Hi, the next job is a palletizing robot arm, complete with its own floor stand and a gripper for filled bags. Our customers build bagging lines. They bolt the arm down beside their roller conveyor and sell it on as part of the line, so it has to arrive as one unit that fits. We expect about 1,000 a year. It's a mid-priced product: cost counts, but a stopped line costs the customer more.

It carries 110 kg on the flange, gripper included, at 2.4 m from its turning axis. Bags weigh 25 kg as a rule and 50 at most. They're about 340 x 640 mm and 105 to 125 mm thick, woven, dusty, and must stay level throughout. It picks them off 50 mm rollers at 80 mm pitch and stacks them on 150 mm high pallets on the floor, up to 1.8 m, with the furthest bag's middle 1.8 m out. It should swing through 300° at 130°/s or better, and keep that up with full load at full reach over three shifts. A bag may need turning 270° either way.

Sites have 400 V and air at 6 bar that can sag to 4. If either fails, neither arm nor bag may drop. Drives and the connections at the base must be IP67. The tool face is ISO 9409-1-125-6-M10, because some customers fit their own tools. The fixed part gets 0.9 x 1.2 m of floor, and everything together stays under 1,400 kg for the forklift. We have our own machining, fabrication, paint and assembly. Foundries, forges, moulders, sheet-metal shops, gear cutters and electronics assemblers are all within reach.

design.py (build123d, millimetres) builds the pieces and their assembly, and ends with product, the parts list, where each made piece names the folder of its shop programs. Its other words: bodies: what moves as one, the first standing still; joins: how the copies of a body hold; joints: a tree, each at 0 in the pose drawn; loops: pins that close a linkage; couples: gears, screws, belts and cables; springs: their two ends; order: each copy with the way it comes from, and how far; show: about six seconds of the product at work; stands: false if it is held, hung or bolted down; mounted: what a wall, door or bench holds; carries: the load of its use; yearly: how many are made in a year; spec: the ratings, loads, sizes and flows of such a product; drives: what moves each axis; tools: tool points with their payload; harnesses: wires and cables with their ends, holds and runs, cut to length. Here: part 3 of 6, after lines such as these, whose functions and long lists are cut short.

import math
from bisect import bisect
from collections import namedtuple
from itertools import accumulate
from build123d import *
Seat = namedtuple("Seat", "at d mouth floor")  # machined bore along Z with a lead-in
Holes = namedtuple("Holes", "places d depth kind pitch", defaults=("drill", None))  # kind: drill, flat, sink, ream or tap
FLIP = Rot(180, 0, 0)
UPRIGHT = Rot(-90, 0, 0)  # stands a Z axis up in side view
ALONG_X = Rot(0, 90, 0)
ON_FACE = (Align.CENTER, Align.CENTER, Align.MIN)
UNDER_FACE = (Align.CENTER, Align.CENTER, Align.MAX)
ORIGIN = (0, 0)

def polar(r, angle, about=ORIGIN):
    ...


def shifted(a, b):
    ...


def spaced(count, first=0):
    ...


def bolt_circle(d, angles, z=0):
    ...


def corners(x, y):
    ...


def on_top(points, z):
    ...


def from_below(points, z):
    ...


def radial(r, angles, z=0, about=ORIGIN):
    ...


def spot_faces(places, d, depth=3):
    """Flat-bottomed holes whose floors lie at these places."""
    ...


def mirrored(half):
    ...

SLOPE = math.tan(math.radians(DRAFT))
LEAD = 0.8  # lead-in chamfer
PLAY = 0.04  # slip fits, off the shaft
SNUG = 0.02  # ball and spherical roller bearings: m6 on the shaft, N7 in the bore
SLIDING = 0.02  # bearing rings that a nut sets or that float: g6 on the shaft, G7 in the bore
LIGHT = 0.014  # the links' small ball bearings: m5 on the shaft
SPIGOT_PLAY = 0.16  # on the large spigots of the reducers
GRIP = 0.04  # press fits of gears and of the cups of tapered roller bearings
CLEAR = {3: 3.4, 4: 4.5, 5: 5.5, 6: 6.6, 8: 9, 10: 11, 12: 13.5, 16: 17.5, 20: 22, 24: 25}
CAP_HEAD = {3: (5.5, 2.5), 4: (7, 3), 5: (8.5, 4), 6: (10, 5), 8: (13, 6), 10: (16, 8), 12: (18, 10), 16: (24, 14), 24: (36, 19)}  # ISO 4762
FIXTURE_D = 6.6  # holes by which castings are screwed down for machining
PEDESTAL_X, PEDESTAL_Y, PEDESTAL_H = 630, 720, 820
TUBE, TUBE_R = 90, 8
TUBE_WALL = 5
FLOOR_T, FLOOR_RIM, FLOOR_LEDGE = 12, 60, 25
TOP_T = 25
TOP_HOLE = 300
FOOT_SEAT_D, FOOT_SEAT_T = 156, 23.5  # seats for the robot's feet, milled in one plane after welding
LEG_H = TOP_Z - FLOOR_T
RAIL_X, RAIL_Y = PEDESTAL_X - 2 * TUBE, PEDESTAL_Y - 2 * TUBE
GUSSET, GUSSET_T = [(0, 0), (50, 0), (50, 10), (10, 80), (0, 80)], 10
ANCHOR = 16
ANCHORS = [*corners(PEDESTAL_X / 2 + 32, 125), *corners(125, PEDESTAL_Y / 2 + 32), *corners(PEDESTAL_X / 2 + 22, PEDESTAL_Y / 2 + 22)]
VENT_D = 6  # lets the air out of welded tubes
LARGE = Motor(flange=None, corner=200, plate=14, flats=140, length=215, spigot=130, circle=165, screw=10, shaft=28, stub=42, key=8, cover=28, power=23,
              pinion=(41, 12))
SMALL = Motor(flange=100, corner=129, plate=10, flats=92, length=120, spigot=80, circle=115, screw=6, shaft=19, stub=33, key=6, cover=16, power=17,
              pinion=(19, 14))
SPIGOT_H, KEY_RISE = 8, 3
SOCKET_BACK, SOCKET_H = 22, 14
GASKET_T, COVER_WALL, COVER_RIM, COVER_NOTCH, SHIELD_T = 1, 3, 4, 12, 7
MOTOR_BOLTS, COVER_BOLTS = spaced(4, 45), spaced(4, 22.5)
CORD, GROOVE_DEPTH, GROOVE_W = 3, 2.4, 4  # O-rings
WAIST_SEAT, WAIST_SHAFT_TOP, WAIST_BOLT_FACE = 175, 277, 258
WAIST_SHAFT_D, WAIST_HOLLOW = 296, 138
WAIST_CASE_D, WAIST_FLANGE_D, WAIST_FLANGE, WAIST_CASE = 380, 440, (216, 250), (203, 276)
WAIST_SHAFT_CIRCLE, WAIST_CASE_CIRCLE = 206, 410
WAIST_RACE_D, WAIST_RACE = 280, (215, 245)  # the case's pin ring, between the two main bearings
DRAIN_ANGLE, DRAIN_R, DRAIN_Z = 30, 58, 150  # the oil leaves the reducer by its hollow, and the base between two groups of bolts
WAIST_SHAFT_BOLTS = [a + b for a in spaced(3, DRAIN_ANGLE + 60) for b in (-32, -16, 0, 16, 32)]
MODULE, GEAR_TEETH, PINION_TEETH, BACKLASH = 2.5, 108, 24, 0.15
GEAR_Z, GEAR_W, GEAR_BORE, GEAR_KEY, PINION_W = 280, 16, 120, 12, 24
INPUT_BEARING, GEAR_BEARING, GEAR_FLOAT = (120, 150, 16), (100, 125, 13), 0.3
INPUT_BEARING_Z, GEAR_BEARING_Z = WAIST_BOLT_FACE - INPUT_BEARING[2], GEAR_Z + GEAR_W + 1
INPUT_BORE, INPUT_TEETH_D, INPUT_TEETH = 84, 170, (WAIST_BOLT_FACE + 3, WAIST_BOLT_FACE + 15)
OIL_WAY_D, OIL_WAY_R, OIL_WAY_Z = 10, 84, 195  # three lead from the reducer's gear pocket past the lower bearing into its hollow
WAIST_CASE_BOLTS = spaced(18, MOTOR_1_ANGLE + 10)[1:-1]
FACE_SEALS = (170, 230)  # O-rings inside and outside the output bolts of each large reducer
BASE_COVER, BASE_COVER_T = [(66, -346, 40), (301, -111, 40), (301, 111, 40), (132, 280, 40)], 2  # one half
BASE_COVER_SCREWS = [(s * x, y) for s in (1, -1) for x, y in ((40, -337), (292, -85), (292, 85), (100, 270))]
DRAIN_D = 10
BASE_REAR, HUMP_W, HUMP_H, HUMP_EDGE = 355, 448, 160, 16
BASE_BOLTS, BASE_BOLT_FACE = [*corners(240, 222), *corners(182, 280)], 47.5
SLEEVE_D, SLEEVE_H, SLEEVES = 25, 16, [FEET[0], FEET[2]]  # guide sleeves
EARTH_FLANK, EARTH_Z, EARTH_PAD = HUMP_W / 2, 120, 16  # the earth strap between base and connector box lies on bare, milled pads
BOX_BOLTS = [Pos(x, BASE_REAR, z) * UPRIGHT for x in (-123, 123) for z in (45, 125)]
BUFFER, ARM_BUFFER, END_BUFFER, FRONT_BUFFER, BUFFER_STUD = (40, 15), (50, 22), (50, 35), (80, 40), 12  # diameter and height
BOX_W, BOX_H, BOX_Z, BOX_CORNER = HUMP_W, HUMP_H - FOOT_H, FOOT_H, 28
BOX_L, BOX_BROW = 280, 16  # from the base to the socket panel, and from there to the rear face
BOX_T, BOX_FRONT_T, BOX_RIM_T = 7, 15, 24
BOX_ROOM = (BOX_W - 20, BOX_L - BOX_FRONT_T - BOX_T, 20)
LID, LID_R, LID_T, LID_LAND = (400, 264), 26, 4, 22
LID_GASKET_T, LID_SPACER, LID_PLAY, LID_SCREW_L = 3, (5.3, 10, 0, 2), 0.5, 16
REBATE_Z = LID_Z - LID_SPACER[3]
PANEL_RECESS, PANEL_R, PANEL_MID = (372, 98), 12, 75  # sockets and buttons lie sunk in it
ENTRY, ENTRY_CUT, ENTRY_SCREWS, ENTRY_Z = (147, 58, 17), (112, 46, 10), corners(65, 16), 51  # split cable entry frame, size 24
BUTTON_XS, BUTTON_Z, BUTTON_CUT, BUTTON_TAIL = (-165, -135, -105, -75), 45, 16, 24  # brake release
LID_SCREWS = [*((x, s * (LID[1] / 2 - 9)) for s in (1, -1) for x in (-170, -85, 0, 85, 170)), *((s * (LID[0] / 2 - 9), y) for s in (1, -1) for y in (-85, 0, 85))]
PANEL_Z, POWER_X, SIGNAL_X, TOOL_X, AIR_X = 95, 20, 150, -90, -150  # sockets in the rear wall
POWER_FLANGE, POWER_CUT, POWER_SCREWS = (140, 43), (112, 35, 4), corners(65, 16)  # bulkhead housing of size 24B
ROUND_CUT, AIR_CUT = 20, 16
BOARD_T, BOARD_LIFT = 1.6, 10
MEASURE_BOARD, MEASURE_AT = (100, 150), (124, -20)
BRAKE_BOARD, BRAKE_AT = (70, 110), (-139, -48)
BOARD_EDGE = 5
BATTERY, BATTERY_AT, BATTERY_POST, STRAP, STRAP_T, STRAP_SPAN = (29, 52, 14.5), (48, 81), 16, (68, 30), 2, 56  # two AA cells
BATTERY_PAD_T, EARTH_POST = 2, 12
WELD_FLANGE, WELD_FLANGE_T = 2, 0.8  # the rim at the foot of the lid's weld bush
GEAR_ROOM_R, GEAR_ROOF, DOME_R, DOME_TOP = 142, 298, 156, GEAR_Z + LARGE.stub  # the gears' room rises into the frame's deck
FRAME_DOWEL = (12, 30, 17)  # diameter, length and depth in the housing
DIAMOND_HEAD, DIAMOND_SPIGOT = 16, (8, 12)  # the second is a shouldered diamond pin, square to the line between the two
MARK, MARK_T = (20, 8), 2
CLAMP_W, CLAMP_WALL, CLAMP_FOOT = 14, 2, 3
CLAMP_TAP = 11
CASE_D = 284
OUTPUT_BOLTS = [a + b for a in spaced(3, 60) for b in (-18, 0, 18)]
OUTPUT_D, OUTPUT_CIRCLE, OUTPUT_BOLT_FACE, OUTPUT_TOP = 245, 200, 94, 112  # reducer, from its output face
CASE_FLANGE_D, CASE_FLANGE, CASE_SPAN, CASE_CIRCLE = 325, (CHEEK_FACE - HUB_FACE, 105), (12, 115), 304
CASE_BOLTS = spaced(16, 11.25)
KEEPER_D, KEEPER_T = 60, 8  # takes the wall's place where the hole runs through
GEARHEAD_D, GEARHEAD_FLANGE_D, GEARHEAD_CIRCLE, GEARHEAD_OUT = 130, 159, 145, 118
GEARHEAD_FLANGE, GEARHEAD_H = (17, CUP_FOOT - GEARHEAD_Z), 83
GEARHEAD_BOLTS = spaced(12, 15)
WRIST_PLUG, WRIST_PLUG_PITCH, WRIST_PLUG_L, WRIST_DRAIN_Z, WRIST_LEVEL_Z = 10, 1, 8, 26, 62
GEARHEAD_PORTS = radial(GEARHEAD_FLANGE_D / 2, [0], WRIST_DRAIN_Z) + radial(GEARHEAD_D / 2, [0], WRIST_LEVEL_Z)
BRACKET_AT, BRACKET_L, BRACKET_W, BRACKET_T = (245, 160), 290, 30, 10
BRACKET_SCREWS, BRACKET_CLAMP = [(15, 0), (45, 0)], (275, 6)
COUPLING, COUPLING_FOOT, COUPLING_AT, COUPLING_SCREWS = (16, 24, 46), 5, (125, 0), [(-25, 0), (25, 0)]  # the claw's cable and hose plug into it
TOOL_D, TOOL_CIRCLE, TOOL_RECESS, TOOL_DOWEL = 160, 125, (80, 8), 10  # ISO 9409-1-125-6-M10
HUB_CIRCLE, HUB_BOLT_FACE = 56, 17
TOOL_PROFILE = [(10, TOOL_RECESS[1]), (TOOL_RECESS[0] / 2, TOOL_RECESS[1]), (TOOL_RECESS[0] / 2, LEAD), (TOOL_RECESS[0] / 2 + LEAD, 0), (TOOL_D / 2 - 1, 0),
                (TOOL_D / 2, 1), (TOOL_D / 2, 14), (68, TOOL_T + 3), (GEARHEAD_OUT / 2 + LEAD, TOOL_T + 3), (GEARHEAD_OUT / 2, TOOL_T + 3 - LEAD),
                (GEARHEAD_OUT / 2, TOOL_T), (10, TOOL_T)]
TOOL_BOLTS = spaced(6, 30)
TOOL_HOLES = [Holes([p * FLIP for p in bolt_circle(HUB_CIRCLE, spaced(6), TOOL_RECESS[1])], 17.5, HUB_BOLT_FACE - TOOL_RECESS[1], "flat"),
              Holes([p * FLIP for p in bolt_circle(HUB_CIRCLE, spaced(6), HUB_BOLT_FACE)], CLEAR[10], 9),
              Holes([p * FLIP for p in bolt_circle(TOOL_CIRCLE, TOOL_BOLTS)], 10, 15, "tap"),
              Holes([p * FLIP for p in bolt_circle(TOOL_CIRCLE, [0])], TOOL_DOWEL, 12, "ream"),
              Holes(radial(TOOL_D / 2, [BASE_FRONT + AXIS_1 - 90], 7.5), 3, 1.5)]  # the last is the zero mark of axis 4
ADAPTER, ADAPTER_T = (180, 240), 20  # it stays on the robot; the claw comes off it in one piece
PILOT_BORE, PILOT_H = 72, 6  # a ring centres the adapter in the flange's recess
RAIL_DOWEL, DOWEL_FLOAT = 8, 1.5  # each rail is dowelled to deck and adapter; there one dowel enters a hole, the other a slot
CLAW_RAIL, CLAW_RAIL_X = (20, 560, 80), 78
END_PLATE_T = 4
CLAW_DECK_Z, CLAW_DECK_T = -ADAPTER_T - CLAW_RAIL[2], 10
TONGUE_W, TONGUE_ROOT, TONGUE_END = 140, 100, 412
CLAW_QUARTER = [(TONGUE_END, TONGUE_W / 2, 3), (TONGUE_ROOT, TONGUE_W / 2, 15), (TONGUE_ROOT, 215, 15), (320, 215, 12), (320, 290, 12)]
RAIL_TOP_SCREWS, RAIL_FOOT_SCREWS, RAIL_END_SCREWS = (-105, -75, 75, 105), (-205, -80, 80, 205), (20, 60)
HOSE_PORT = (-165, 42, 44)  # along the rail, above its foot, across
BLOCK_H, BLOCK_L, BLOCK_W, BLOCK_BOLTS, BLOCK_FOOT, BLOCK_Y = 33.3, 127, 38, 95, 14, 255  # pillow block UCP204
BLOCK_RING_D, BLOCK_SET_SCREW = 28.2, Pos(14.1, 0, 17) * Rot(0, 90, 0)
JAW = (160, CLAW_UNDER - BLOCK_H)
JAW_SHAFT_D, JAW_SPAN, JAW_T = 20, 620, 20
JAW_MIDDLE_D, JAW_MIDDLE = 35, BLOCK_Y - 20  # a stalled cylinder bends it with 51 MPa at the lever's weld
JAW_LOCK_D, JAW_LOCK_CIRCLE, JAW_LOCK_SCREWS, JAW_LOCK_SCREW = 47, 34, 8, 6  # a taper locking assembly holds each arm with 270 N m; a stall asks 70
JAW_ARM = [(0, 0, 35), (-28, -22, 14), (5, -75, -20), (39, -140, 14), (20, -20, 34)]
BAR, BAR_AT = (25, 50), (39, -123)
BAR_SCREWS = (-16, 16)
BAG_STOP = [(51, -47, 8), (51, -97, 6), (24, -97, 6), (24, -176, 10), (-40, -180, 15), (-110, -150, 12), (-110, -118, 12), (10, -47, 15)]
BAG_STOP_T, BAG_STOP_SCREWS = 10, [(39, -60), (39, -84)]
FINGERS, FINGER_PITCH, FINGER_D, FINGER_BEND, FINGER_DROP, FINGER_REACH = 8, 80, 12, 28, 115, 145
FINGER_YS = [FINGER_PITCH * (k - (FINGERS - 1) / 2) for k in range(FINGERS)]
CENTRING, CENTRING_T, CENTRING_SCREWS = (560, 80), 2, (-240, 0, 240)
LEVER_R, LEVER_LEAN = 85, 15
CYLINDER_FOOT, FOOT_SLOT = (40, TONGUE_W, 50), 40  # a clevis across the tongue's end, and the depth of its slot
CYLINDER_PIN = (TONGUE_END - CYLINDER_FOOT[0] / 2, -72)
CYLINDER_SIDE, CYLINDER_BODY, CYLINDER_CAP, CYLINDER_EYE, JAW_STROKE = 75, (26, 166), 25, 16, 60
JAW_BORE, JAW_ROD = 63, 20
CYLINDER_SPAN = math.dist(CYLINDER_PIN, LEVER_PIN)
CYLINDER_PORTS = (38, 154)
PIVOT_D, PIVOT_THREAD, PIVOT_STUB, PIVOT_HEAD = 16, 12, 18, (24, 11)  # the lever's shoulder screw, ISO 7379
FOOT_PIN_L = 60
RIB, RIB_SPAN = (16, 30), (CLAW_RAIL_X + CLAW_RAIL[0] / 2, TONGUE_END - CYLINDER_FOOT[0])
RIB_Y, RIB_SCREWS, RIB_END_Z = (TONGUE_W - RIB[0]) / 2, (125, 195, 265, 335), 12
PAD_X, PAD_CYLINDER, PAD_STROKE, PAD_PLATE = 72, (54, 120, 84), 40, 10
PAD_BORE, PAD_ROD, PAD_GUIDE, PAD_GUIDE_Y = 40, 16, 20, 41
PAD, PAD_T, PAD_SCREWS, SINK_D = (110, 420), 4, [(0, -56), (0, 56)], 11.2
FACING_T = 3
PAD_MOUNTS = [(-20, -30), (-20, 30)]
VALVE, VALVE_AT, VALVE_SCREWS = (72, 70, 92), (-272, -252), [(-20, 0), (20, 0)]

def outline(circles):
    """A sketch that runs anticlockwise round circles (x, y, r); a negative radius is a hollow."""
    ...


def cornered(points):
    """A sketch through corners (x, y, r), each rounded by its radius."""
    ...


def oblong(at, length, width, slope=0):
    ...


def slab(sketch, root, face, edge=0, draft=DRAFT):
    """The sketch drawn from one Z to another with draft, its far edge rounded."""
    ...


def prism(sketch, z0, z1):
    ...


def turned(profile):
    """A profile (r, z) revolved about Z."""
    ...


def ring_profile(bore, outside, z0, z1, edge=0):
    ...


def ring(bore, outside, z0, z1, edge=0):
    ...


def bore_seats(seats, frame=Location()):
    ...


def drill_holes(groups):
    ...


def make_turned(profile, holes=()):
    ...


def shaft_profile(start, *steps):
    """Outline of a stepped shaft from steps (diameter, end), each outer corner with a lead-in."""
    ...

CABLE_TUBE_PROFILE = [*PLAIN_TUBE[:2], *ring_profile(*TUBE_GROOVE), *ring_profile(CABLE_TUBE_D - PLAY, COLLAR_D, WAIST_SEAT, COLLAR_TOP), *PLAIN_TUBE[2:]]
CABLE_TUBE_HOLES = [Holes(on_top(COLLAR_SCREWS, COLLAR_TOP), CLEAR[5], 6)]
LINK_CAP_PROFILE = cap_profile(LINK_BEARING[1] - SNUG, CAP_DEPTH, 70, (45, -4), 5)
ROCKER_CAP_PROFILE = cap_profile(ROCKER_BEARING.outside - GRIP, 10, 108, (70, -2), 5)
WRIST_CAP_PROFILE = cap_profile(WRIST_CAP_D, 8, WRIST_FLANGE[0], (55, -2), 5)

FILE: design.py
def make_cable_tube():
    return make_turned(CABLE_TUBE_PROFILE, CABLE_TUBE_HOLES)


def make_link_cap():
    return make_turned(LINK_CAP_PROFILE)


def make_rocker_cap():
    return make_turned(ROCKER_CAP_PROFILE)


def make_wrist_cap():
    return make_turned(WRIST_CAP_PROFILE)


def make_tool_flange():
    return make_turned(TOOL_PROFILE, TOOL_HOLES)


# ---------------------------------------------------------------- waist gears
PRESSURE_ANGLE, KEYWAY_RISE = 20, KEY_RISE + 0.3


def make_gear(teeth, width, bore, key):
    pitch_r = MODULE * teeth / 2
    base_r, root_r, tip_r = pitch_r * math.cos(math.radians(PRESSURE_ANGLE)), pitch_r - 1.25 * MODULE, pitch_r + MODULE

    def involute(r):
        a = math.acos(min(base_r / r, 1))
        return math.degrees(math.tan(a) - a)

    half = math.degrees((math.pi * MODULE / 2 - BACKLASH) / (2 * pitch_r)) + involute(pitch_r)
    flank = [(r, half - involute(r)) for r in (root_r, pitch_r, tip_r)]
    with BuildPart() as gear:
        with BuildSketch():
            with BuildLine():
                for a in spaced(teeth):
                    rising, falling = [polar(r, a - t) for r, t in flank], [polar(r, a + t) for r, t in flank[::-1]]
                    ThreePointArc(*rising)
                    Line(rising[-1], falling[0])
                    ThreePointArc(*falling)
                    Line(falling[-1], polar(root_r, a + 360 / teeth - flank[0][1]))
            make_face()
            Circle(bore / 2, mode=Mode.SUBTRACT)
            Rectangle(bore / 2 + KEYWAY_RISE, key, align=(Align.MIN, Align.CENTER), mode=Mode.SUBTRACT)  # keyway, DIN 6885 in the pinion
        extrude(amount=width)
        bore_seats([Seat(ORIGIN, bore, 0, 2), Seat(ORIGIN, bore, width, width - 2)])
    return gear.part


def make_centre_gear():
    return make_gear(GEAR_TEETH, GEAR_W, GEAR_BORE - GRIP, GEAR_KEY)


def make_waist_pinion():
    return make_gear(PINION_TEETH, PINION_W, LARGE.shaft - GRIP, LARGE.key)


# ---------------------------------------------------------------- motor covers
def octagon(flats, r=8):
    return cornered([(*polar(flats / 2 / math.cos(math.pi / 8), a), r) for a in spaced(8, 22.5)])


def cover_screws(motor, z):
    return bolt_circle(motor.flats - 8, COVER_BOLTS, z)


def cover_holes(motor):
    return [Holes(cover_screws(motor, COVER_RIM), CLEAR[4], COVER_RIM + 1)]


def cap_d(motor):
    return motor.flats + 4


def motor_cover_body(motor, wall=0):
    """A round, domed cap with a notch for each screw; with a wall, the room inside it."""
    r, top, draft = cap_d(motor) / 2 - wall, motor.cover - wall, 3
    notch = oblong((15, 0), 30 + COVER_NOTCH + 2 * wall, COVER_NOTCH + 2 * wall)
    with BuildPart() as cover:
        with BuildSketch(Plane.XZ):
            add(cornered([(0, 0, 0), (r, 0, 0), (r - top * math.tan(math.radians(draft)), top, motor.cover / 2 - wall), (0, top, 0)]))
        revolve(axis=Axis.Z)
        with PolarLocations(motor.flats / 2 - 4, len(COVER_BOLTS), COVER_BOLTS[0]):
            add(slab(notch, motor.cover + 1, -2 if wall else COVER_RIM, 0.8, draft), mode=Mode.SUBTRACT)
    return cover.part


def motor_cover_room(motor):
    return motor_cover_body(motor, COVER_WALL)


def make_cover(motor):
    with BuildPart() as cover:
        add(motor_cover_body(motor))
        add(motor_cover_room(motor), mode=Mode.SUBTRACT)
        drill_holes(cover_holes(motor))
    return cover.part


def make_motor_cover():
    return make_cover(LARGE)


def make_wrist_motor_cover():
    return make_cover(SMALL)


# ---------------------------------------------------------------- plates and sheet
def blank(shape, *holes):
    """A flat blank: an outline less round holes (diameter, points) and other openings."""
    with BuildSketch() as flat:
        add(shape)
        for hole in holes:
            if isinstance(hole, tuple):
                with Locations(*hole[1]):
                    Circle(hole[0] / 2, mode=Mode.SUBTRACT)
            else:
                add(hole, mode=Mode.SUBTRACT)
    return flat.sketch


def rectangle(w, h, r=0, at=ORIGIN):
    return cornered([(*shifted(at, p), r) for p in corners(w / 2, h / 2)])


def make_plate(flat, thickness, holes=()):
    with BuildPart() as plate:
        extrude(flat, thickness, dir=(0, 0, 1))
        drill_holes(holes)
    return plate.part


def base_cover_blank():
    return blank(cornered(mirrored(BASE_COVER)), (CLEAR[6], BASE_COVER_SCREWS), (DRAIN_D, [ORIGIN]))


def make_base_cover():
    return make_plate(base_cover_blank(), BASE_COVER_T)


def keeper_blank():
    with BuildSketch() as disc:
        Circle(KEEPER_D / 2)
        Circle(CLEAR[8] / 2, mode=Mode.SUBTRACT)
    return disc.sketch


def make_keeper():
    return make_plate(keeper_blank(), KEEPER_T)


def zero_mark_blank():
    with BuildSketch() as mark:
        RectangleRounded(*MARK, 1)
        with Locations((0, MARK[1] / 2), (0, -MARK[1] / 2)):
            RegularPolygon(2, 4, mode=Mode.SUBTRACT)
    return mark.sketch


def make_zero_mark():
    return make_plate(zero_mark_blank(), MARK_T)


def gasket_blank(motor):
    with BuildSketch() as disc:
        Circle(cap_d(motor) / 2)
    return blank(disc.sketch, (motor.flats - 32, [ORIGIN]), (CLEAR[4], cover_screws(motor, 0)))


def make_motor_gasket():
    return make_plate(gasket_blank(LARGE), GASKET_T)


def make_wrist_motor_gasket():
    return make_plate(gasket_blank(SMALL), GASKET_T)


FLOOR_HOLES = Holes(on_top(ANCHORS[-4:], FLOOR_T), ANCHOR + 2, FLOOR_T + 1)


def floor_plate_blank():
    inside = 2 * (TUBE + FLOOR_LEDGE)
    return blank(rectangle(PEDESTAL_X + 2 * FLOOR_RIM, PEDESTAL_Y + 2 * FLOOR_RIM, 6), rectangle(PEDESTAL_X - inside, PEDESTAL_Y - inside, 12),
                 (FLOOR_HOLES.d, ANCHORS[:-4]))


def make_floor_plate():
    return make_plate(floor_plate_blank(), FLOOR_T, [FLOOR_HOLES])


FOOT_SEATS = [((a[0] + b[0]) / 2, (a[1] + b[1]) / 2) for a, b in zip(BASE_BOLTS, BASE_BOLTS[4:])]
TOP_FIXTURE = Holes(on_top(corners(150, 150), TOP_T), FIXTURE_D, TOP_T + 1)
TOP_PLATE_HOLES = [Holes(on_top(FOOT_SEATS, TOP_T), FOOT_SEAT_D, TOP_T - FOOT_SEAT_T, "flat"), Holes(on_top(BASE_BOLTS, FOOT_SEAT_T), 24, TOP_T + 7, "tap"),
                   Holes(on_top(SLEEVES, FOOT_SEAT_T), SLEEVE_D, SLEEVE_H / 2 - 0.6, "ream")]


def top_plate_blank():
    return blank(rectangle(PEDESTAL_X, PEDESTAL_Y, TUBE_R), (TOP_HOLE, [ORIGIN]))


def make_top_plate():
    return make_plate(top_plate_blank(), TOP_T, [*TOP_PLATE_HOLES, TOP_FIXTURE])


def gusset_blank():
    return cornered([(*p, 0) for p in GUSSET])


def make_gusset():
    return make_plate(gusset_blank(), GUSSET_T)


def tube_vent(length):
    return [Holes([Pos(0, TUBE / 2, length / 2) * UPRIGHT], VENT_D, TUBE_WALL + 2)]


def make_tube(length):
    with BuildPart() as tube:
        with BuildSketch():
            RectangleRounded(TUBE, TUBE, TUBE_R)
            RectangleRounded(TUBE - 2 * TUBE_WALL, TUBE - 2 * TUBE_WALL, TUBE_R - TUBE_WALL, mode=Mode.SUBTRACT)
        extrude(amount=length)
        drill_holes(tube_vent(length))
    return tube.part


def make_leg():
    return make_tube(LEG_H)


def make_front_rail():
    return make_tube(RAIL_X)


def make_side_rail():
    return make_tube(RAIL_Y)


def board_holes(size, at=ORIGIN):
    return [shifted(at, p) for p in corners(size[0] / 2 - BOARD_EDGE, size[1] / 2 - BOARD_EDGE)]


BOARD_POSTS = board_holes(MEASURE_BOARD, MEASURE_AT) + board_holes(BRAKE_BOARD, BRAKE_AT)
STRAP_SCREWS = [(s * STRAP_SPAN / 2, 0) for s in (-1, 1)]
BATTERY_SCREWS = [shifted(BATTERY_AT, p) for p in STRAP_SCREWS]
# one boss for each earth wire: motors 1 to 4, the supply, and the lid's, whose other end has a weld bush; the base's is screwed on outside
EARTH_AT, LID_EARTH_AT = [*((x, 90) for x in (-70, -48, -26, -4, -92)), (50, -75)], (95, -90)
OUTER_EARTH = Pos(EARTH_FLANK, 14 - BOX_L / 2, EARTH_Z - BOX_Z) * ALONG_X
# tops, diameter, thread and its depth
BOX_BOSSES = [(on_top(BOARD_POSTS, BOX_T + BOARD_LIFT), 7.5, 3, 8), (on_top(BATTERY_SCREWS, BOX_T + BATTERY_POST), 9, 3, 8),
              (on_top(EARTH_AT, BOX_T + EARTH_POST), 13, 6, 10)]


def on_panel(spots):
    return [Pos(x, BOX_L / 2, z) * UPRIGHT for x, z in spots]


BOX_HOLES = [spot_faces([top for tops, *_ in BOX_BOSSES for top in tops], 16), *(Holes(tops, screw, depth, "tap") for tops, _, screw, depth in BOX_BOSSES),
             Holes(on_top(LID_SCREWS, REBATE_Z), 5, 12, "tap"), Holes([OUTER_EARTH], 6, 10, "tap"),
             Holes([Pos(p.position.X, -BOX_L / 2, p.position.Z - BOX_Z) * UPRIGHT * FLIP for p in BOX_BOLTS], CLEAR[8], BOX_FRONT_T + 1),
             Holes([Pos(x, -BOX_L / 2, ENTRY_Z + z) * UPRIGHT * FLIP for x, z in ENTRY_SCREWS], 5, BOX_FRONT_T + 2, "tap"),
             Holes(on_panel([(SIGNAL_X, PANEL_Z), (TOOL_X, PANEL_Z)]), ROUND_CUT + 0.5, BOX_T + 1),
             Holes(on_panel([(AIR_X, PANEL_Z)]), AIR_CUT + 0.5, BOX_T + 1), Holes(on_panel([(x, BUTTON_Z) for x in BUTTON_XS]), BUTTON_CUT + 0.5, BOX_T + 1),
             Holes(on_panel([shifted((POWER_X, PANEL_Z), p) for p in POWER_SCREWS]), CLEAR[4], BOX_T + 1)]
LID_HOLES = [Holes(on_top(LID_SCREWS, LID_T), CLEAR[5], LID_T + 1, "sink")]
BOX_MOUTH, REBATE = (LID[0] - 2 * LID_LAND, LID[1] - 2 * LID_LAND, 8), (LID[0] + 2 * LID_PLAY, LID[1] + 2 * LID_PLAY, LID_R + LID_PLAY)


def through_wall(sketch, y0, y1):
    """A sketch in X and height, drawn from one Y to another."""
    return Plane.XZ * prism(sketch, -y1, -y0)


def connector_box_body(stock=0):
    with BuildPart() as box:
        add(slab(rectangle(BOX_W, BOX_L + BOX_BROW + 40, BOX_CORNER, (0, BOX_BROW / 2 - 20)), 0, BOX_H, HUMP_EDGE))
        split(bisect_by=Plane.ZX.offset(-BOX_L / 2 - stock))
        add(through_wall(rectangle(*PANEL_RECESS, PANEL_R, (0, PANEL_MID)), BOX_L / 2 + stock, BOX_L), mode=Mode.SUBTRACT)
        add(OUTER_EARTH * ring(0, EARTH_PAD, -6, stock))
    return box.part


def connector_box_room(stock=0):
    with BuildPart() as room:
        add(slab(rectangle(*BOX_ROOM, (0, (BOX_FRONT_T - BOX_T) / 2)), BOX_T, BOX_H - BOX_RIM_T, 3, draft=0))
        fillet(room.edges().group_by(Axis.Z)[0], 4)
        add(prism(rectangle(*BOX_MOUTH), BOX_H / 2, BOX_H + 10))
        for tops, d, *_ in BOX_BOSSES:
            add([top * turned([(0, stock), (d / 2 - SLOPE * stock, stock), (d / 2 + SLOPE * 20, -20), (0, -20)]) for top in tops], mode=Mode.SUBTRACT)
    return room.part


def make_connector_box():
    with BuildPart() as box:
        add(connector_box_body())
        add([connector_box_room(), prism(rectangle(*REBATE), REBATE_Z, BOX_H + 1)], mode=Mode.SUBTRACT)
        add([through_wall(rectangle(*ENTRY_CUT, (0, ENTRY_Z)), -BOX_L, 0), through_wall(rectangle(*POWER_CUT, (POWER_X, PANEL_Z)), 0, BOX_L)],
            mode=Mode.SUBTRACT)
        drill_holes(BOX_HOLES)
    return box.part


def battery_strap_blank():
    return blank(rectangle(*STRAP, 5), (CLEAR[3], STRAP_SCREWS))


def make_battery_strap():
    return make_plate(battery_strap_blank(), STRAP_T)


def battery_pad_blank():
    return rectangle(BATTERY[0], STRAP[1], 3)


def make_battery_pad():
    return make_plate(battery_pad_blank(), BATTERY_PAD_T)


def lid_blank():
    return rectangle(*LID, LID_R)


def lid_gasket_blank():
    return blank(lid_blank(), (LID_SPACER[1] + 0.5, LID_SCREWS), rectangle(*BOX_MOUTH))


def make_box_lid():
    return make_plate(lid_blank(), LID_T, LID_HOLES)


def make_lid_gasket():
    return make_plate(lid_gasket_blank(), LID_GASKET_T)


BRACKET_HOLES = [Holes(on_top([BRACKET_CLAMP, *(shifted(COUPLING_AT, p) for p in COUPLING_SCREWS)], BRACKET_T), 6, BRACKET_T + 3, "tap"),
                 Holes(on_top(BRACKET_SCREWS, BRACKET_T), CLEAR[6], BRACKET_T + 1)]


def hose_bracket_blank():
    return rectangle(BRACKET_L, BRACKET_W, 6, (BRACKET_L / 2, 0))


def make_hose_bracket():
    return make_plate(hose_bracket_blank(), BRACKET_T, BRACKET_HOLES)


# ---------------------------------------------------------------- claw
DOWEL_FIT = RAIL_DOWEL + 0.03
ADAPTER_HOLES = [Holes(bolt_circle(TOOL_CIRCLE, TOOL_BOLTS, ADAPTER_T), CLEAR[10], ADAPTER_T + 1),
                 Holes(bolt_circle(TOOL_CIRCLE, [0], ADAPTER_T), TOOL_DOWEL + 0.03, 12, "ream"),
                 Holes(on_top([(s * CLAW_RAIL_X, y) for s in (-1, 1) for y in RAIL_TOP_SCREWS], ADAPTER_T), CLEAR[8], ADAPTER_T + 1)]
ADAPTER_SEAT = Seat(ORIGIN, TOOL_RECESS[0], ADAPTER_T, ADAPTER_T - PILOT_H)
PILOT_PROFILE = ring_profile(PILOT_BORE, TOOL_RECESS[0] - PLAY, -PILOT_H, TOOL_RECESS[1] - 0.3, LEAD)


def make_claw_adapter():
    flat = blank(rectangle(*ADAPTER), (DOWEL_FIT, [(CLAW_RAIL_X, 0)]), oblong((-CLAW_RAIL_X, 0), DOWEL_FIT + 2 * DOWEL_FLOAT, DOWEL_FIT))
    with BuildPart() as adapter:
        add(make_plate(flat, ADAPTER_T, ADAPTER_HOLES))
        bore_seats([ADAPTER_SEAT])
    return adapter.part


def make_pilot_ring():
    return make_turned(PILOT_PROFILE)


RAIL_CLAMP = Pos(-CLAW_RAIL[0] / 2, 10, 60) * Rot(0, -90, 0) * Rot(0, 0, 225)
RAIL_ENDS = [Pos(0, s * CLAW_RAIL[1] / 2, z) * Rot(-90 * s, 0, 0) for s in (-1, 1) for z in RAIL_END_SCREWS]
CLAW_RAIL_HOLES = [Holes(on_top([(0, y) for y in RAIL_TOP_SCREWS], CLAW_RAIL[2]) + from_below([(0, y) for y in RAIL_FOOT_SCREWS], 0), 8, 18, "tap"),
                   Holes(RAIL_ENDS, 6, 15, "tap"), Holes(on_top([ORIGIN], CLAW_RAIL[2]) + from_below([ORIGIN], 0), RAIL_DOWEL, 13, "ream"),
                   Holes([Pos(CLAW_RAIL[0] / 2, s * RIB_Y, RIB_END_Z) * ALONG_X for s in (-1, 1)], CLEAR[8], CLAW_RAIL[0] + 1),
                   Holes([RAIL_CLAMP], 6, CLAMP_TAP, "tap"), Holes([Pos(CLAW_RAIL[0] / 2, *HOSE_PORT[:2]) * ALONG_X], HOSE_PORT[2], CLAW_RAIL[0] + 1, "flat")]


def make_claw_rail():
    return make_plate(rectangle(*CLAW_RAIL[:2]), CLAW_RAIL[2], CLAW_RAIL_HOLES)


def end_plate_blank():
    return blank(rectangle(2 * CLAW_RAIL_X + CLAW_RAIL[0], CLAW_RAIL[2] - 2, 3, (0, CLAW_RAIL[2] / 2)),
                 (CLEAR[6], [(s * CLAW_RAIL_X, z) for s in (-1, 1) for z in RAIL_END_SCREWS]))


def make_end_plate():
    return make_plate(end_plate_blank(), END_PLATE_T)


def both_sides(points):
    return [(s * x, s * y) for s in (1, -1) for x, y in points]


BLOCK_SCREWS = both_sides([(JAW[0] + x, y) for x, y in corners(BLOCK_BOLTS / 2, BLOCK_Y)])
DECK_SCREWS = both_sides([(CLAW_RAIL_X, y) for y in RAIL_FOOT_SCREWS])
FOOT_SCREWS = corners(11, 42)
DECK_FOOT_SCREWS = both_sides([(CYLINDER_PIN[0] + x, y) for x, y in FOOT_SCREWS])
DECK_RIB_SCREWS = both_sides([(x, s * RIB_Y) for s in (1, -1) for x in RIB_SCREWS])

DECK_PAD_SCREWS = both_sides([(PAD_X + x, y) for x, y in PAD_MOUNTS])
DECK_VALVE_SCREWS = [shifted(VALVE_AT, p) for p in VALVE_SCREWS]
UNDER_DECK_SCREWS = DECK_FOOT_SCREWS + DECK_RIB_SCREWS + DECK_VALVE_SCREWS
CLAW_DECK_HOLES = [Holes(on_top(BLOCK_SCREWS, CLAW_DECK_T), CLEAR[10], CLAW_DECK_T + 1), Holes(on_top(DECK_SCREWS, CLAW_DECK_T), CLEAR[8], CLAW_DECK_T + 1),
                   Holes(on_top(UNDER_DECK_SCREWS + DECK_PAD_SCREWS, CLAW_DECK_T), CLEAR[6], CLAW_DECK_T + 1),
                   Holes(on_top(both_sides([(CLAW_RAIL_X, 0)]), CLAW_DECK_T), DOWEL_FIT, CLAW_DECK_T + 2, "ream")]


def claw_deck_blank():
    half = [(x, -y, r) for x, y, r in CLAW_QUARTER[::-1]] + CLAW_QUARTER
    window = RIB_SPAN[1] - TONGUE_ROOT
    return blank(cornered(half + [(-x, -y, r) for x, y, r in half]), *[rectangle(90, 190, 15, p) for p in both_sides([(0, 150)])],
                 *[rectangle(window, CYLINDER_SIDE + 8, 10, p) for p in both_sides([(TONGUE_ROOT + window / 2, 0)])])


def make_claw_deck():
    return make_plate(claw_deck_blank(), CLAW_DECK_T, CLAW_DECK_HOLES)


RIB_ENDS = [Pos(x, 0, RIB_END_Z) * Rot(0, 90 * s, 0) for x, s in zip(RIB_SPAN, (-1, 1))]
RIB_HOLES = [Holes(RIB_ENDS, 8, 19, "tap"), Holes(from_below([(x, 0) for x in RIB_SCREWS], 0), 6, 13, "tap")]


def make_deck_rib():
    return make_plate(rectangle(RIB_SPAN[1] - RIB_SPAN[0], RIB[0], at=(sum(RIB_SPAN) / 2, 0)), RIB[1], RIB_HOLES)


FOOT_PIN_Z = CYLINDER_PIN[1] - CLAW_DECK_Z
FOOT_SET_SCREW = (0, 19)
CYLINDER_FOOT_HOLES = [Holes(from_below(FOOT_SCREWS, 0), 6, 13, "tap"),
                       Holes([Pos(CYLINDER_FOOT[0] / 2, s * RIB_Y, RIB_END_Z) * ALONG_X for s in (-1, 1)], CLEAR[8], CYLINDER_FOOT[0] + 1),
                       Holes([Pos(0, -TONGUE_W / 2, FOOT_PIN_Z) * Rot(90, 0, 0)], PIVOT_D, (TONGUE_W + FOOT_PIN_L) / 2 + 1, "ream"),
                       Holes([Pos(0, TONGUE_W / 2, FOOT_PIN_Z) * UPRIGHT], CLEAR[8], (TONGUE_W - FOOT_PIN_L) / 2),  # the pin is driven out through it
                       Holes(on_top([FOOT_SET_SCREW], CYLINDER_FOOT[2]), 6, 17, "tap")]


def make_cylinder_foot():
    width, length, height = CYLINDER_FOOT
    with BuildPart() as foot:
        Box(width, length, height, align=ON_FACE)
        with Locations((0, 0, height)):
            Box(width, CYLINDER_EYE, FOOT_SLOT, align=UNDER_FACE, mode=Mode.SUBTRACT)
        drill_holes(CYLINDER_FOOT_HOLES)
    return foot.part


JAW_SHAFT_END = JAW_SPAN / 2 + JAW_T + 2
JAW_SHAFT_PROFILE = shaft_profile(-JAW_SHAFT_END, (JAW_SHAFT_D - SLIDING, -JAW_MIDDLE), (JAW_MIDDLE_D, JAW_MIDDLE), (JAW_SHAFT_D - SLIDING, JAW_SHAFT_END))


def make_jaw_shaft():
    return make_turned(JAW_SHAFT_PROFILE)


JAW_ARM_HOLES = [Holes(on_top([shifted(BAR_AT, (0, z)) for z in BAR_SCREWS], JAW_T), CLEAR[10], JAW_T + 1),
                 Holes(on_top(BAG_STOP_SCREWS, JAW_T), 8, JAW_T + 1, "tap")]
JAW_ARM_SEAT = Seat(ORIGIN, JAW_LOCK_D, JAW_T, -0.5)


def make_jaw_arm():
    with BuildPart() as arm:
        extrude(outline(JAW_ARM), JAW_T)
        bore_seats([JAW_ARM_SEAT])
        drill_holes(JAW_ARM_HOLES)
    return arm.part


def bag_stop_blank():
    return blank(cornered(BAG_STOP), (CLEAR[8], BAG_STOP_SCREWS))


def make_bag_stop():
    return make_plate(bag_stop_blank(), BAG_STOP_T)


LEVER_HOLES = [Holes([Pos(LEVER_R, 0, JAW_T)], PIVOT_THREAD, JAW_T + 4, "tap")]


def jaw_lever_blank():
    return blank(outline([(0, 0, 30), (LEVER_R, 0, 15)]), (JAW_MIDDLE_D + 0.3, [ORIGIN]))


def make_jaw_lever():
    return make_plate(jaw_lever_blank(), JAW_T, LEVER_HOLES)


FINGER_SCREWS = [Pos(BAR[0] / 2, y, 0) * ALONG_X for y in FINGER_YS]
BAR_PLATE_SCREWS = [Pos(-BAR[0] / 2, y, 0) * Rot(0, -90, 0) for y in CENTRING_SCREWS]
BAR_ENDS = [Pos(0, s * JAW_SPAN / 2, z) * Rot(-90 * s, 0, 0) for s in (-1, 1) for z in BAR_SCREWS]
FINGER_BAR_HOLES = [Holes(on_top([(0, y) for y in FINGER_YS], BAR[1] / 2), FINGER_D + 0.1, BAR[1] + 1), Holes(FINGER_SCREWS, CLEAR[5], 9),
                    Holes(BAR_PLATE_SCREWS, 6, 13, "tap"), Holes(BAR_ENDS, 10, 17.5, "tap")]
FINGER_HOLES = [Holes(radial(FINGER_D / 2, [0], -BAR[1] / 2), 5, FINGER_D + 2, "tap")]


def make_finger_bar():
    with BuildPart() as bar:
        Box(BAR[0], JAW_SPAN, BAR[1])
        drill_holes(FINGER_BAR_HOLES)
    return bar.part


def make_finger():
    with BuildPart() as finger:
        with BuildLine(Plane.XZ):
            FilletPolyline((0, 0), (0, -FINGER_DROP), (-FINGER_REACH, -FINGER_DROP), radius=FINGER_BEND)
        with BuildSketch():
            Circle(FINGER_D / 2)
        sweep()
        chamfer([edge for face in finger.faces().filter_by(GeomType.PLANE) for edge in face.edges()], 1)
        drill_holes(FINGER_HOLES)
    return finger.part


def centring_plate_blank():
    return blank(rectangle(*CENTRING, 10, (0, CENTRING[1] / 2 - BAR[1] / 2)), (CLEAR[6], [(y, 0) for y in CENTRING_SCREWS]))


def make_centring_plate():
    return make_plate(centring_plate_blank(), CENTRING_T)


PAD_HOLES = [Holes(from_below(PAD_SCREWS, 0), CLEAR[5], PAD_T + 1, "sink")]


def top_pad_blank():
    return rectangle(*PAD, 30)


def make_top_pad():
    return make_plate(top_pad_blank(), PAD_T, PAD_HOLES)


def pad_facing_blank():
    return blank(top_pad_blank(), (SINK_D + 2, PAD_SCREWS))


def make_pad_facing():
    return make_plate(pad_facing_blank(), FACING_T)


def make_board(size):
    return make_plate(blank(rectangle(*size), (3.2, board_holes(size))), BOARD_T)


def make_measurement_board():
    return make_board(MEASURE_BOARD)


def make_brake_board():
    return make_board(BRAKE_BOARD)


# ---------------------------------------------------------------- bought: fasteners
def hexagon(flats, z0, z1):
    return prism(cornered([(*polar(flats / math.sqrt(3), a), 0) for a in spaced(6)]), z0, z1)


def make_socket_head(profile, key, floor):
    with BuildPart() as screw:
        add(turned(profile))
        add(hexagon(key, floor, floor + 30), mode=Mode.SUBTRACT)
    return screw.part


def shank(d, length):
    return [(0, -length), (d / 2 - 0.6, -length), (d / 2, 0.6 - length), (d / 2, 0)]


def make_cap_screw(d, length):
    head, key = CAP_HEAD[d]
    return make_socket_head([*shank(d, length), (head / 2, 0), (head / 2, 0.9 * d), (head / 2 - 0.1 * d, d), (0, d)], key, 0.45 * d)


def make_button_screw():  # ISO 7380 M6 x 12
    return make_socket_head([*shank(6, 12), (5.25, 0), (5.25, 0.5), (4.75, 1.3), (2.2, 3.3), (0, 3.3)], 4, 1.2)


def make_countersunk_screw(length):  # ISO 10642 M5
    return make_socket_head([*shank(5, length)[:-1], (2.5, 2.5 - SINK_D / 2), (SINK_D / 2, 0), (0, 0)], 3, -1.9)


def make_set_screw(length):  # ISO 4026 M6
    return make_socket_head([*shank(6, length), (0, 0)], 3, -3)


def make_shoulder_screw():
    r, head, top = (PIVOT_D - PLAY) / 2, PIVOT_HEAD[0] / 2, CYLINDER_EYE + PIVOT_HEAD[1]
    return make_socket_head([*shank(PIVOT_THREAD, PIVOT_STUB), (r, 0), (r, CYLINDER_EYE), (head, CYLINDER_EYE), (head, top), (0, top)], 8, top - 6)


def make_oil_plug(d, length):
    return make_socket_head([*shank(d, length), (0, 0)], d / 2, -length / 2)


def make_nut(d, flats, height):
    with BuildPart() as nut:
        add(hexagon(flats, 0, height))
        add(ring(0, 1.16 * flats, 0, height, min(0.07 * flats, height / 4)), mode=Mode.INTERSECT)
        Hole(d / 2)
    return nut.part


def make_anchor():
    with BuildPart() as anchor:
        add(ring(0, ANCHOR, -FLOOR_T, 30, 1))  # its length in the floor is left off
        add(ring(0, 30, 0, 3))
        add(hexagon(24, 3, 16))
    return anchor.part


def make_weld_post(d, outside, height):
    r = outside / 2
    return turned([(0, 0), (r + WELD_FLANGE, 0), (r + WELD_FLANGE, WELD_FLANGE_T), (r, WELD_FLANGE_T), (r, height), (d / 2, height), (d / 2, 2), (0, 2)])


def make_diamond_pin():
    """Pressed in up to its shoulder; the head is relieved to two lands, which bear along Y."""
    d, (spigot, sunk) = FRAME_DOWEL[0], DIAMOND_SPIGOT
    with BuildPart() as pin:
        with BuildSketch():
            Polygon((0.4 * d, 0), (0, 0.7 * d), (-0.4 * d, 0), (0, -0.7 * d))
        extrude(amount=DIAMOND_HEAD)
        add(ring(0, d - SNUG, -sunk, DIAMOND_HEAD, 0.7), mode=Mode.INTERSECT)  # g6
        add(ring(0, spigot + SNUG, -sunk, 0, 0.3))  # p6
    return pin.part


def make_lock_nut(bore, outside, width):
    with BuildPart() as nut:
        add(turned([(bore / 2, 0), (outside / 2 - 3, 0), (outside / 2, 2), (outside / 2, width), (bore / 2, width)]))
        with PolarLocations(outside / 2, 4):
            Box(4, 5, 3 * width, mode=Mode.SUBTRACT)
    return nut.part


def clamp_axis(d):
    return Pos(0, d / 2 + CLAMP_WALL + 6.5, d / 2 + CLAMP_WALL)


def make_cable_clamp(d):
    reach = clamp_axis(d).position.Y
    with BuildPart() as clamp:
        add(make_plate(blank(rectangle(CLAMP_W, reach + 7, 3, (0, (reach - 7) / 2)), (CLEAR[6], [ORIGIN])), CLAMP_FOOT))
        with Locations(clamp_axis(d) * ALONG_X):
            Cylinder(d / 2 + CLAMP_WALL - 0.1, CLAMP_W)
            Cylinder(d / 2, CLAMP_W, mode=Mode.SUBTRACT)
    return clamp.part


def make_buffer(d, height):
    return turned([*shank(8, BUFFER_STUD), (d / 2, 0), (d / 2, height - 5), (d / 2 - 4, height), (0, height)])


# ---------------------------------------------------------------- bought: bearings and seals
def make_inner_ring(bore, outside, width):
    """The inner ring with its rolling elements as one band."""
    r, h = bore / 2, (outside - bore) / 2
    return turned([(r + 1, 0), (r + 0.35 * h, 0), (r + 0.35 * h, 1.5), (r + 0.7 * h, 1.5), (r + 0.7 * h, width - 1.5), (r + 0.35 * h, width - 1.5),
                   (r + 0.35 * h, width), (r + 1, width), (r, width - 1), (r, 1)])


def make_outer_ring(bore, outside, width):
    big, h = outside / 2, (outside - bore) / 2
    rib, race = big - 0.42 * h, big - 0.3 * h + 0.03
    return turned([(rib, 0), (big - 1, 0), (big, 1), (big, width - 1), (big - 1, width), (rib, width), (rib, width - 1.47), (race, width - 1.47), (race, 1.47),
                   (rib, 1.47)])


def raceway(b, z):
    return b.outside / 2 - 0.4 * (b.outside - b.bore) / 2 + 0.28 * z


def make_taper_cup(b):
    return turned([(raceway(b, 0) + 0.03, 0), (b.outside / 2 - 1.5, 0), (b.outside / 2, 1.5), (b.outside / 2, b.cup), (raceway(b, b.cup) + 0.03, b.cup)])


def make_taper_cone(b):
    r, low = b.bore / 2, b.width - b.cone
    return turned([(r, low), (r + 5, low), (raceway(b, 3), 3), (raceway(b, b.cup), b.cup), (r + 9, b.width - 2), (r + 9, b.width), (r + 1.5, b.width),
                   (r, b.width - 1.5)])


def make_lip_seal(shaft, outside, width):
    r, h = shaft / 2, (outside - shaft) / 2
    return turned([(r + a * h, b * width) for a, b in [(0.2, 0), (0.93, 0), (1, 0.1), (1, 0.9), (0.93, 1), (0.72, 1), (0.72, 0.28), (0.35, 0.28), (0.35, 0.95),
                                                       (0.2, 0.95), (0, 0.72), (0.2, 0.28)]])


def make_o_ring(outside):
    """As it sits, squeezed in the groove of a spigot."""
    with BuildPart() as seal:
        Torus(outside / 2 - GROOVE_DEPTH / 2, CORD / 2)
    return seal.part


def o_ring_groove(outside, z):
    add(ring(outside - 2 * GROOVE_DEPTH, outside + 1, z - GROOVE_W / 2, z + GROOVE_W / 2), mode=Mode.SUBTRACT)


def make_face_seal(inside):
    with BuildPart() as seal:
        Torus((inside + CORD) / 2, CORD / 2)
    return seal.part


def face_grooves(z):
    add([ring(d + CORD - GROOVE_W, d + CORD + GROOVE_W, z, z + GROOVE_DEPTH) for d in FACE_SEALS], mode=Mode.SUBTRACT)


def plain_holes(places, d, depth):
    with Locations(*places):
        Cylinder(d / 2, depth, align=UNDER_FACE, mode=Mode.SUBTRACT)


# ---------------------------------------------------------------- bought: servo motors, flange face at Z = 0, shaft toward -Z
def motor_zones(m):
    """Diameter and span of the stator pack, the brake and the resolver."""
    return (0.88 * m.flats, 0.14 * m.length, 0.68 * m.length), (0.72 * m.flats, 0.72 * m.length, 0.88 * m.length), (0.4 * m.flats, 0.9 * m.length, m.length + 6)


def motor_sockets(m):
    """Mouths of the power and the resolver socket."""
    return [Pos(x * m.flats, -m.flats / 2 - SOCKET_H, m.length - SOCKET_BACK) * Rot(90, 0, 0) for x in (-0.1, 0.125)]


def make_motor_housing(m):
    with BuildPart() as housing:
        extrude(octagon(m.flats), m.length)
        Cylinder(cap_d(m) / 2, m.length, align=ON_FACE, mode=Mode.INTERSECT)
        add(ring(0, cap_d(m), m.length - SHIELD_T, m.length))
        Cylinder(m.corner / 2, m.plate, align=ON_FACE)
        if m.flange:
            Box(m.flange, m.flange, m.length, align=ON_FACE, mode=Mode.INTERSECT)
        for seam in (0.14, 0.7):
            add(prism(blank(octagon(m.flats + 4), octagon(m.flats - 2)), seam * m.length, seam * m.length + 1.5), mode=Mode.SUBTRACT)
        add(ring(0, m.spigot - PLAY, -SPIGOT_H, 1, 0.5))
        o_ring_groove(m.spigot, -SPIGOT_H / 2)
        for mouth, d in zip(motor_sockets(m), (m.power, 12)):
            add(mouth * ring(0, d, -SOCKET_H - 3, 0, 0.5))
        for d, z0, z1 in motor_zones(m):
            add(ring(0, d, z0, z1), mode=Mode.SUBTRACT)
        Cylinder(m.shaft / 2 + 4.03, 3 * m.length, mode=Mode.SUBTRACT)
        plain_holes(bolt_circle(m.circle, MOTOR_BOLTS, m.plate), CLEAR[m.screw], m.plate)
        plain_holes(cover_screws(m, m.length), 4, 10)
    return housing.part


def make_motor_stator(m):
    d, z0, z1 = motor_zones(m)[0]
    return ring(0.55 * m.flats + 1, d, z0, z1, 3)


def make_motor_brake(m):
    d, z0, z1 = motor_zones(m)[1]
    return ring(m.shaft + 8.2, d, z0, z1, 1)


def make_resolver(m):
    d, z0, z1 = motor_zones(m)[2]
    return ring(m.shaft + 9, d, z0, z1, 0.5)


def make_motor_rotor(m):
    _, z0, z1 = motor_zones(m)[0]
    with BuildPart() as rotor:
        add(turned(shaft_profile(-m.stub, (m.shaft, PINION_W - m.stub), (m.shaft + 8, z0 + 8), (0.55 * m.flats, z1 - 8), (m.shaft + 8, m.length + 5))))
        with Locations((m.shaft / 2, 0, 2 - m.stub)):
            Box(2 * KEY_RISE, m.key - 0.04, PINION_W - 4, align=ON_FACE)
        plain_holes(from_below([ORIGIN], -m.stub), m.screw, 2 * m.screw + 2)  # tapped centre to DIN 332
    return rotor.part


def draw_screw(m):
    """The face in an input gear that its screw bears on."""
    return from_below([ORIGIN], m.screw - m.stub - 3 - m.pinion[1])


def make_input_gear(m):
    """The reducer's own pinion, keyed to the motor's shaft and drawn against its shoulder by a screw."""
    pinion, width = m.pinion
    with BuildPart() as gear:
        add(turned(shaft_profile(-m.stub - 3 - width, (pinion, -m.stub - 3), (m.shaft + 16, PINION_W - m.stub))))
        bore_seats([Seat(ORIGIN, m.shaft + LIGHT, PINION_W - m.stub, -m.stub - 0.5)])
        plain_holes(draw_screw(m), CLEAR[m.screw], width)
        add(draw_screw(m)[0] * ring(0, CAP_HEAD[m.screw][0] + 1, 0, m.screw), mode=Mode.SUBTRACT)
        with Locations((m.shaft / 2, 0, -m.stub)):
            Box(2 * KEYWAY_RISE, m.key, PINION_W, align=ON_FACE, mode=Mode.SUBTRACT)
    return gear.part


# ---------------------------------------------------------------- bought: cycloidal reducers
def add_spur_gears(circle, d, floor, width, first=0):
    for place in bolt_circle(circle, spaced(3, first), floor):
        add(place * turned(shaft_profile(-1, (24, 2), (d, 2 + width), (20, 5 + width))))


def make_reducer_case(bore, d, flange_d, flange, span):
    with BuildPart() as case:
        add(ring(bore + 0.06, d - SPIGOT_PLAY, *span, 0.5))
        add(ring(d - 10, flange_d, *flange, 1))
        o_ring_groove(d, flange[1] + 3)
    return case.part


def make_shoulder_case():
    with BuildPart() as case:
        add(make_reducer_case(OUTPUT_D, CASE_D, CASE_FLANGE_D, CASE_FLANGE, CASE_SPAN))
        plain_holes(bolt_circle(CASE_CIRCLE, CASE_BOLTS, CASE_FLANGE[1]), CLEAR[12], 25)
    return case.part


def make_shoulder_output():
    with BuildPart() as output:
        add(ring(50, OUTPUT_D - SPIGOT_PLAY, 0, OUTPUT_TOP, 1))
        add(ring(0, 230, OUTPUT_BOLT_FACE, OUTPUT_TOP), mode=Mode.SUBTRACT)
        add(ring(0, 54, 2, 8))
        face_grooves(0)
        add_spur_gears(126, 84, OUTPUT_BOLT_FACE, 11)
        plain_holes(bolt_circle(OUTPUT_CIRCLE, OUTPUT_BOLTS, OUTPUT_BOLT_FACE), CLEAR[16], OUTPUT_BOLT_FACE)
    return output.part


WAIST_CASE_THREADS = (bolt_circle(WAIST_CASE_CIRCLE, WAIST_CASE_BOLTS, WAIST_FLANGE[1]), 12, WAIST_FLANGE[1] - WAIST_FLANGE[0])


def make_waist_case():
    with BuildPart() as case:
        add(make_reducer_case(WAIST_SHAFT_D, WAIST_CASE_D, WAIST_FLANGE_D, WAIST_FLANGE, WAIST_CASE))
        add(ring(WAIST_RACE_D, WAIST_SHAFT_D + 2, *WAIST_RACE))
        plain_holes(*WAIST_CASE_THREADS)
    return case.part


def make_waist_shaft():
    with BuildPart() as shaft:
        add(ring(WAIST_HOLLOW, WAIST_SHAFT_D - SPIGOT_PLAY, WAIST_SEAT, WAIST_SHAFT_TOP, 1))
        add(ring(0, WAIST_SHAFT_D - 12, WAIST_BOLT_FACE, WAIST_SHAFT_TOP), mode=Mode.SUBTRACT)
        add(ring(WAIST_RACE_D - SPIGOT_PLAY, WAIST_SHAFT_D, WAIST_RACE[0] - PLAY, WAIST_RACE[1] + PLAY), mode=Mode.SUBTRACT)
        face_grooves(WAIST_SEAT)
        add_spur_gears(225, 54, WAIST_BOLT_FACE, 12, DRAIN_ANGLE)
        plain_holes(bolt_circle(WAIST_SHAFT_CIRCLE, WAIST_SHAFT_BOLTS, WAIST_BOLT_FACE), CLEAR[16], WAIST_BOLT_FACE - WAIST_SEAT)
        bore_seats([Seat(ORIGIN, INPUT_BEARING[1] + SLIDING, WAIST_BOLT_FACE, INPUT_BEARING_Z)])
        plain_holes(bolt_circle(2 * OIL_WAY_R, spaced(3, DRAIN_ANGLE), WAIST_BOLT_FACE), OIL_WAY_D, WAIST_BOLT_FACE - OIL_WAY_Z)
        plain_holes(radial(OIL_WAY_R + OIL_WAY_D, spaced(3, DRAIN_ANGLE), OIL_WAY_Z), OIL_WAY_D + 2, 3 * OIL_WAY_D)
    return shaft.part


def make_waist_input():
    lower, upper = INPUT_BEARING[0], GEAR_BEARING[0]
    with BuildPart() as sleeve:
        add(turned(shaft_profile(INPUT_BEARING_Z, (lower + SNUG, WAIST_BOLT_FACE), (lower + 8, INPUT_TEETH[0]), (INPUT_TEETH_D, INPUT_TEETH[1]),
                                 (GEAR_BORE + 12, GEAR_Z), (GEAR_BORE, GEAR_Z + GEAR_W), (upper + 8, GEAR_BEARING_Z),
                                 (upper + SNUG, GEAR_BEARING_Z + GEAR_BEARING[2]))))
        Cylinder(INPUT_BORE / 2, DOME_TOP, align=ON_FACE, mode=Mode.SUBTRACT)
        with Locations((GEAR_BORE / 2, 0, GEAR_Z)):
            Box(2 * KEY_RISE, GEAR_KEY - 0.04, GEAR_W - 2, align=ON_FACE)
    return sleeve.part


def make_gearhead_case():
    with BuildPart() as case:
        add(ring(SMALL.spigot, GEARHEAD_D - PLAY, 6, GEARHEAD_H, 0.5))
        add(ring(GEARHEAD_D - 10, GEARHEAD_FLANGE_D, *GEARHEAD_FLANGE, 1))
        add(ring(0, GEARHEAD_OUT + 0.06, 0, 45.1), mode=Mode.SUBTRACT)
        plain_holes(bolt_circle(GEARHEAD_CIRCLE, GEARHEAD_BOLTS, GEARHEAD_FLANGE[1]), CLEAR[6], 18)
        plain_holes(bolt_circle(SMALL.circle, MOTOR_BOLTS, GEARHEAD_H), 6, 14)
        plain_holes(GEARHEAD_PORTS, WRIST_PLUG, 30)
    return case.part


def make_gearhead_output():
    with BuildPart() as output:
        add(ring(0, GEARHEAD_OUT - PLAY, 0, 45, 1))
        add([ring(0, 20, WRIST_DRAIN_Z - 4, 45), ring(GEARHEAD_OUT - 10, GEARHEAD_OUT, WRIST_DRAIN_Z - 4, WRIST_DRAIN_Z + 4)], mode=Mode.SUBTRACT)
        plain_holes(radial(GEARHEAD_OUT / 2, spaced(3, 30), WRIST_DRAIN_Z), 6, GEARHEAD_OUT / 2 - 8)  # the open ways between its discs
        plain_holes([p * FLIP for p in bolt_circle(HUB_CIRCLE, spaced(6))], 10, 21)
    return output.part


# ---------------------------------------------------------------- bought: pneumatics, sockets and the bag
def make_pillow_block():
    with BuildPart() as block:
        add(make_plate(blank(rectangle(BLOCK_L, BLOCK_W, 11), (CLEAR[10], both_sides([(BLOCK_BOLTS / 2, 0)]))), BLOCK_FOOT))
        add(Plane.XZ * prism(outline([(0, BLOCK_H, 31.7), (-32, 8, 3), (32, 8, 3)]), -13, 13))
        add(Pos(0, 0, BLOCK_H) * UPRIGHT * ring(0, BLOCK_RING_D + 0.1, -20, 20), mode=Mode.SUBTRACT)
    return block.part


def make_pillow_block_ring():
    with BuildPart() as collar:
        add(ring(JAW_SHAFT_D, BLOCK_RING_D, -13, 22, 0.6))
        plain_holes([BLOCK_SET_SCREW], 6, 5)
    return collar.part


def make_jaw_lock():
    """As it sits, drawn tight on the shaft and in the arm."""
    head, key = CAP_HEAD[JAW_LOCK_SCREW]
    with BuildPart() as lock:
        add(ring(JAW_SHAFT_D - SLIDING, JAW_LOCK_D, 0, JAW_T, 0.5))
        Box(JAW_LOCK_D, 1.5, JAW_T, align=(Align.MIN, Align.CENTER, Align.MIN), mode=Mode.SUBTRACT)
        with Locations(*bolt_circle(JAW_LOCK_CIRCLE, spaced(JAW_LOCK_SCREWS, 180 / JAW_LOCK_SCREWS), JAW_T)):
            add(make_socket_head(ring_profile(0, head, 0, JAW_LOCK_SCREW), key, JAW_LOCK_SCREW / 2))
    return lock.part


def cylinder_ports(toward):
    return [Pos(x, 12 * toward, CYLINDER_SIDE / 2 + 13) * Rot(-90 * toward, 0, 0) for x in CYLINDER_PORTS]


def add_pivot_eye(x):
    with Locations(Pos(x, 0, 0) * UPRIGHT):
        Cylinder(15, CYLINDER_EYE - 0.4)
        Cylinder(PIVOT_D / 2 + 0.02, 40, mode=Mode.SUBTRACT)


def make_jaw_cylinder(ports_toward):
    rear, front = CYLINDER_BODY
    with BuildPart() as barrel:
        add(Plane.YZ * prism(rectangle(CYLINDER_SIDE - 4, CYLINDER_SIDE - 4, 10), rear + 5, front - 5))
        for x0, x1 in ((rear, rear + CYLINDER_CAP), (front - CYLINDER_CAP, front)):
            add(Plane.YZ * prism(rectangle(CYLINDER_SIDE, CYLINDER_SIDE, 5), x0, x1))
        Box(rear + 1, CYLINDER_EYE - 0.4, 26, align=(Align.MIN, Align.CENTER, Align.CENTER))
        add_pivot_eye(0)
        add([Pos(x, 0, CYLINDER_SIDE / 2) * ring(0, 12, -1, 20, 1) for x in CYLINDER_PORTS])
        add([port * ring(0, 10, -12, 0) for port in cylinder_ports(ports_toward)])
        add(ALONG_X * turned(shaft_profile(rear + CYLINDER_CAP, (JAW_BORE, front - CYLINDER_CAP), (JAW_ROD + 0.06, front + 5))), mode=Mode.SUBTRACT)
    return barrel.part


def make_jaw_piston():
    rear, front = CYLINDER_BODY[0] + CYLINDER_CAP, CYLINDER_BODY[1] - CYLINDER_CAP - JAW_STROKE
    with BuildPart() as rod:
        add(ALONG_X * turned(shaft_profile(rear, (JAW_BORE - 0.06, front), (JAW_ROD, CYLINDER_SPAN - 28), (15, CYLINDER_SPAN))))
        add_pivot_eye(CYLINDER_SPAN)
    return rod.part


def pad_ports():
    return [Pos(0, -PAD_CYLINDER[1] / 2 - 10, z) * Rot(90, 0, 0) for z in (-14, -30)]


def make_pad_cylinder():
    w, length, h = PAD_CYLINDER
    with BuildPart() as barrel:
        add(prism(rectangle(w, length, 3), 0, -h))
        add([port * ring(0, 10, -11, 0, 1) for port in pad_ports()])
        add(turned(shaft_profile(-h - 5, (PAD_ROD + 0.06, 6 - h), (PAD_BORE, -6))), mode=Mode.SUBTRACT)
        add([Pos(0, y, 0) * ring(0, PAD_GUIDE + 0.06, -h, -2) for y in (-PAD_GUIDE_Y, PAD_GUIDE_Y)], mode=Mode.SUBTRACT)
        plain_holes(on_top(both_sides(PAD_MOUNTS), 0), 6, 14)
    return barrel.part
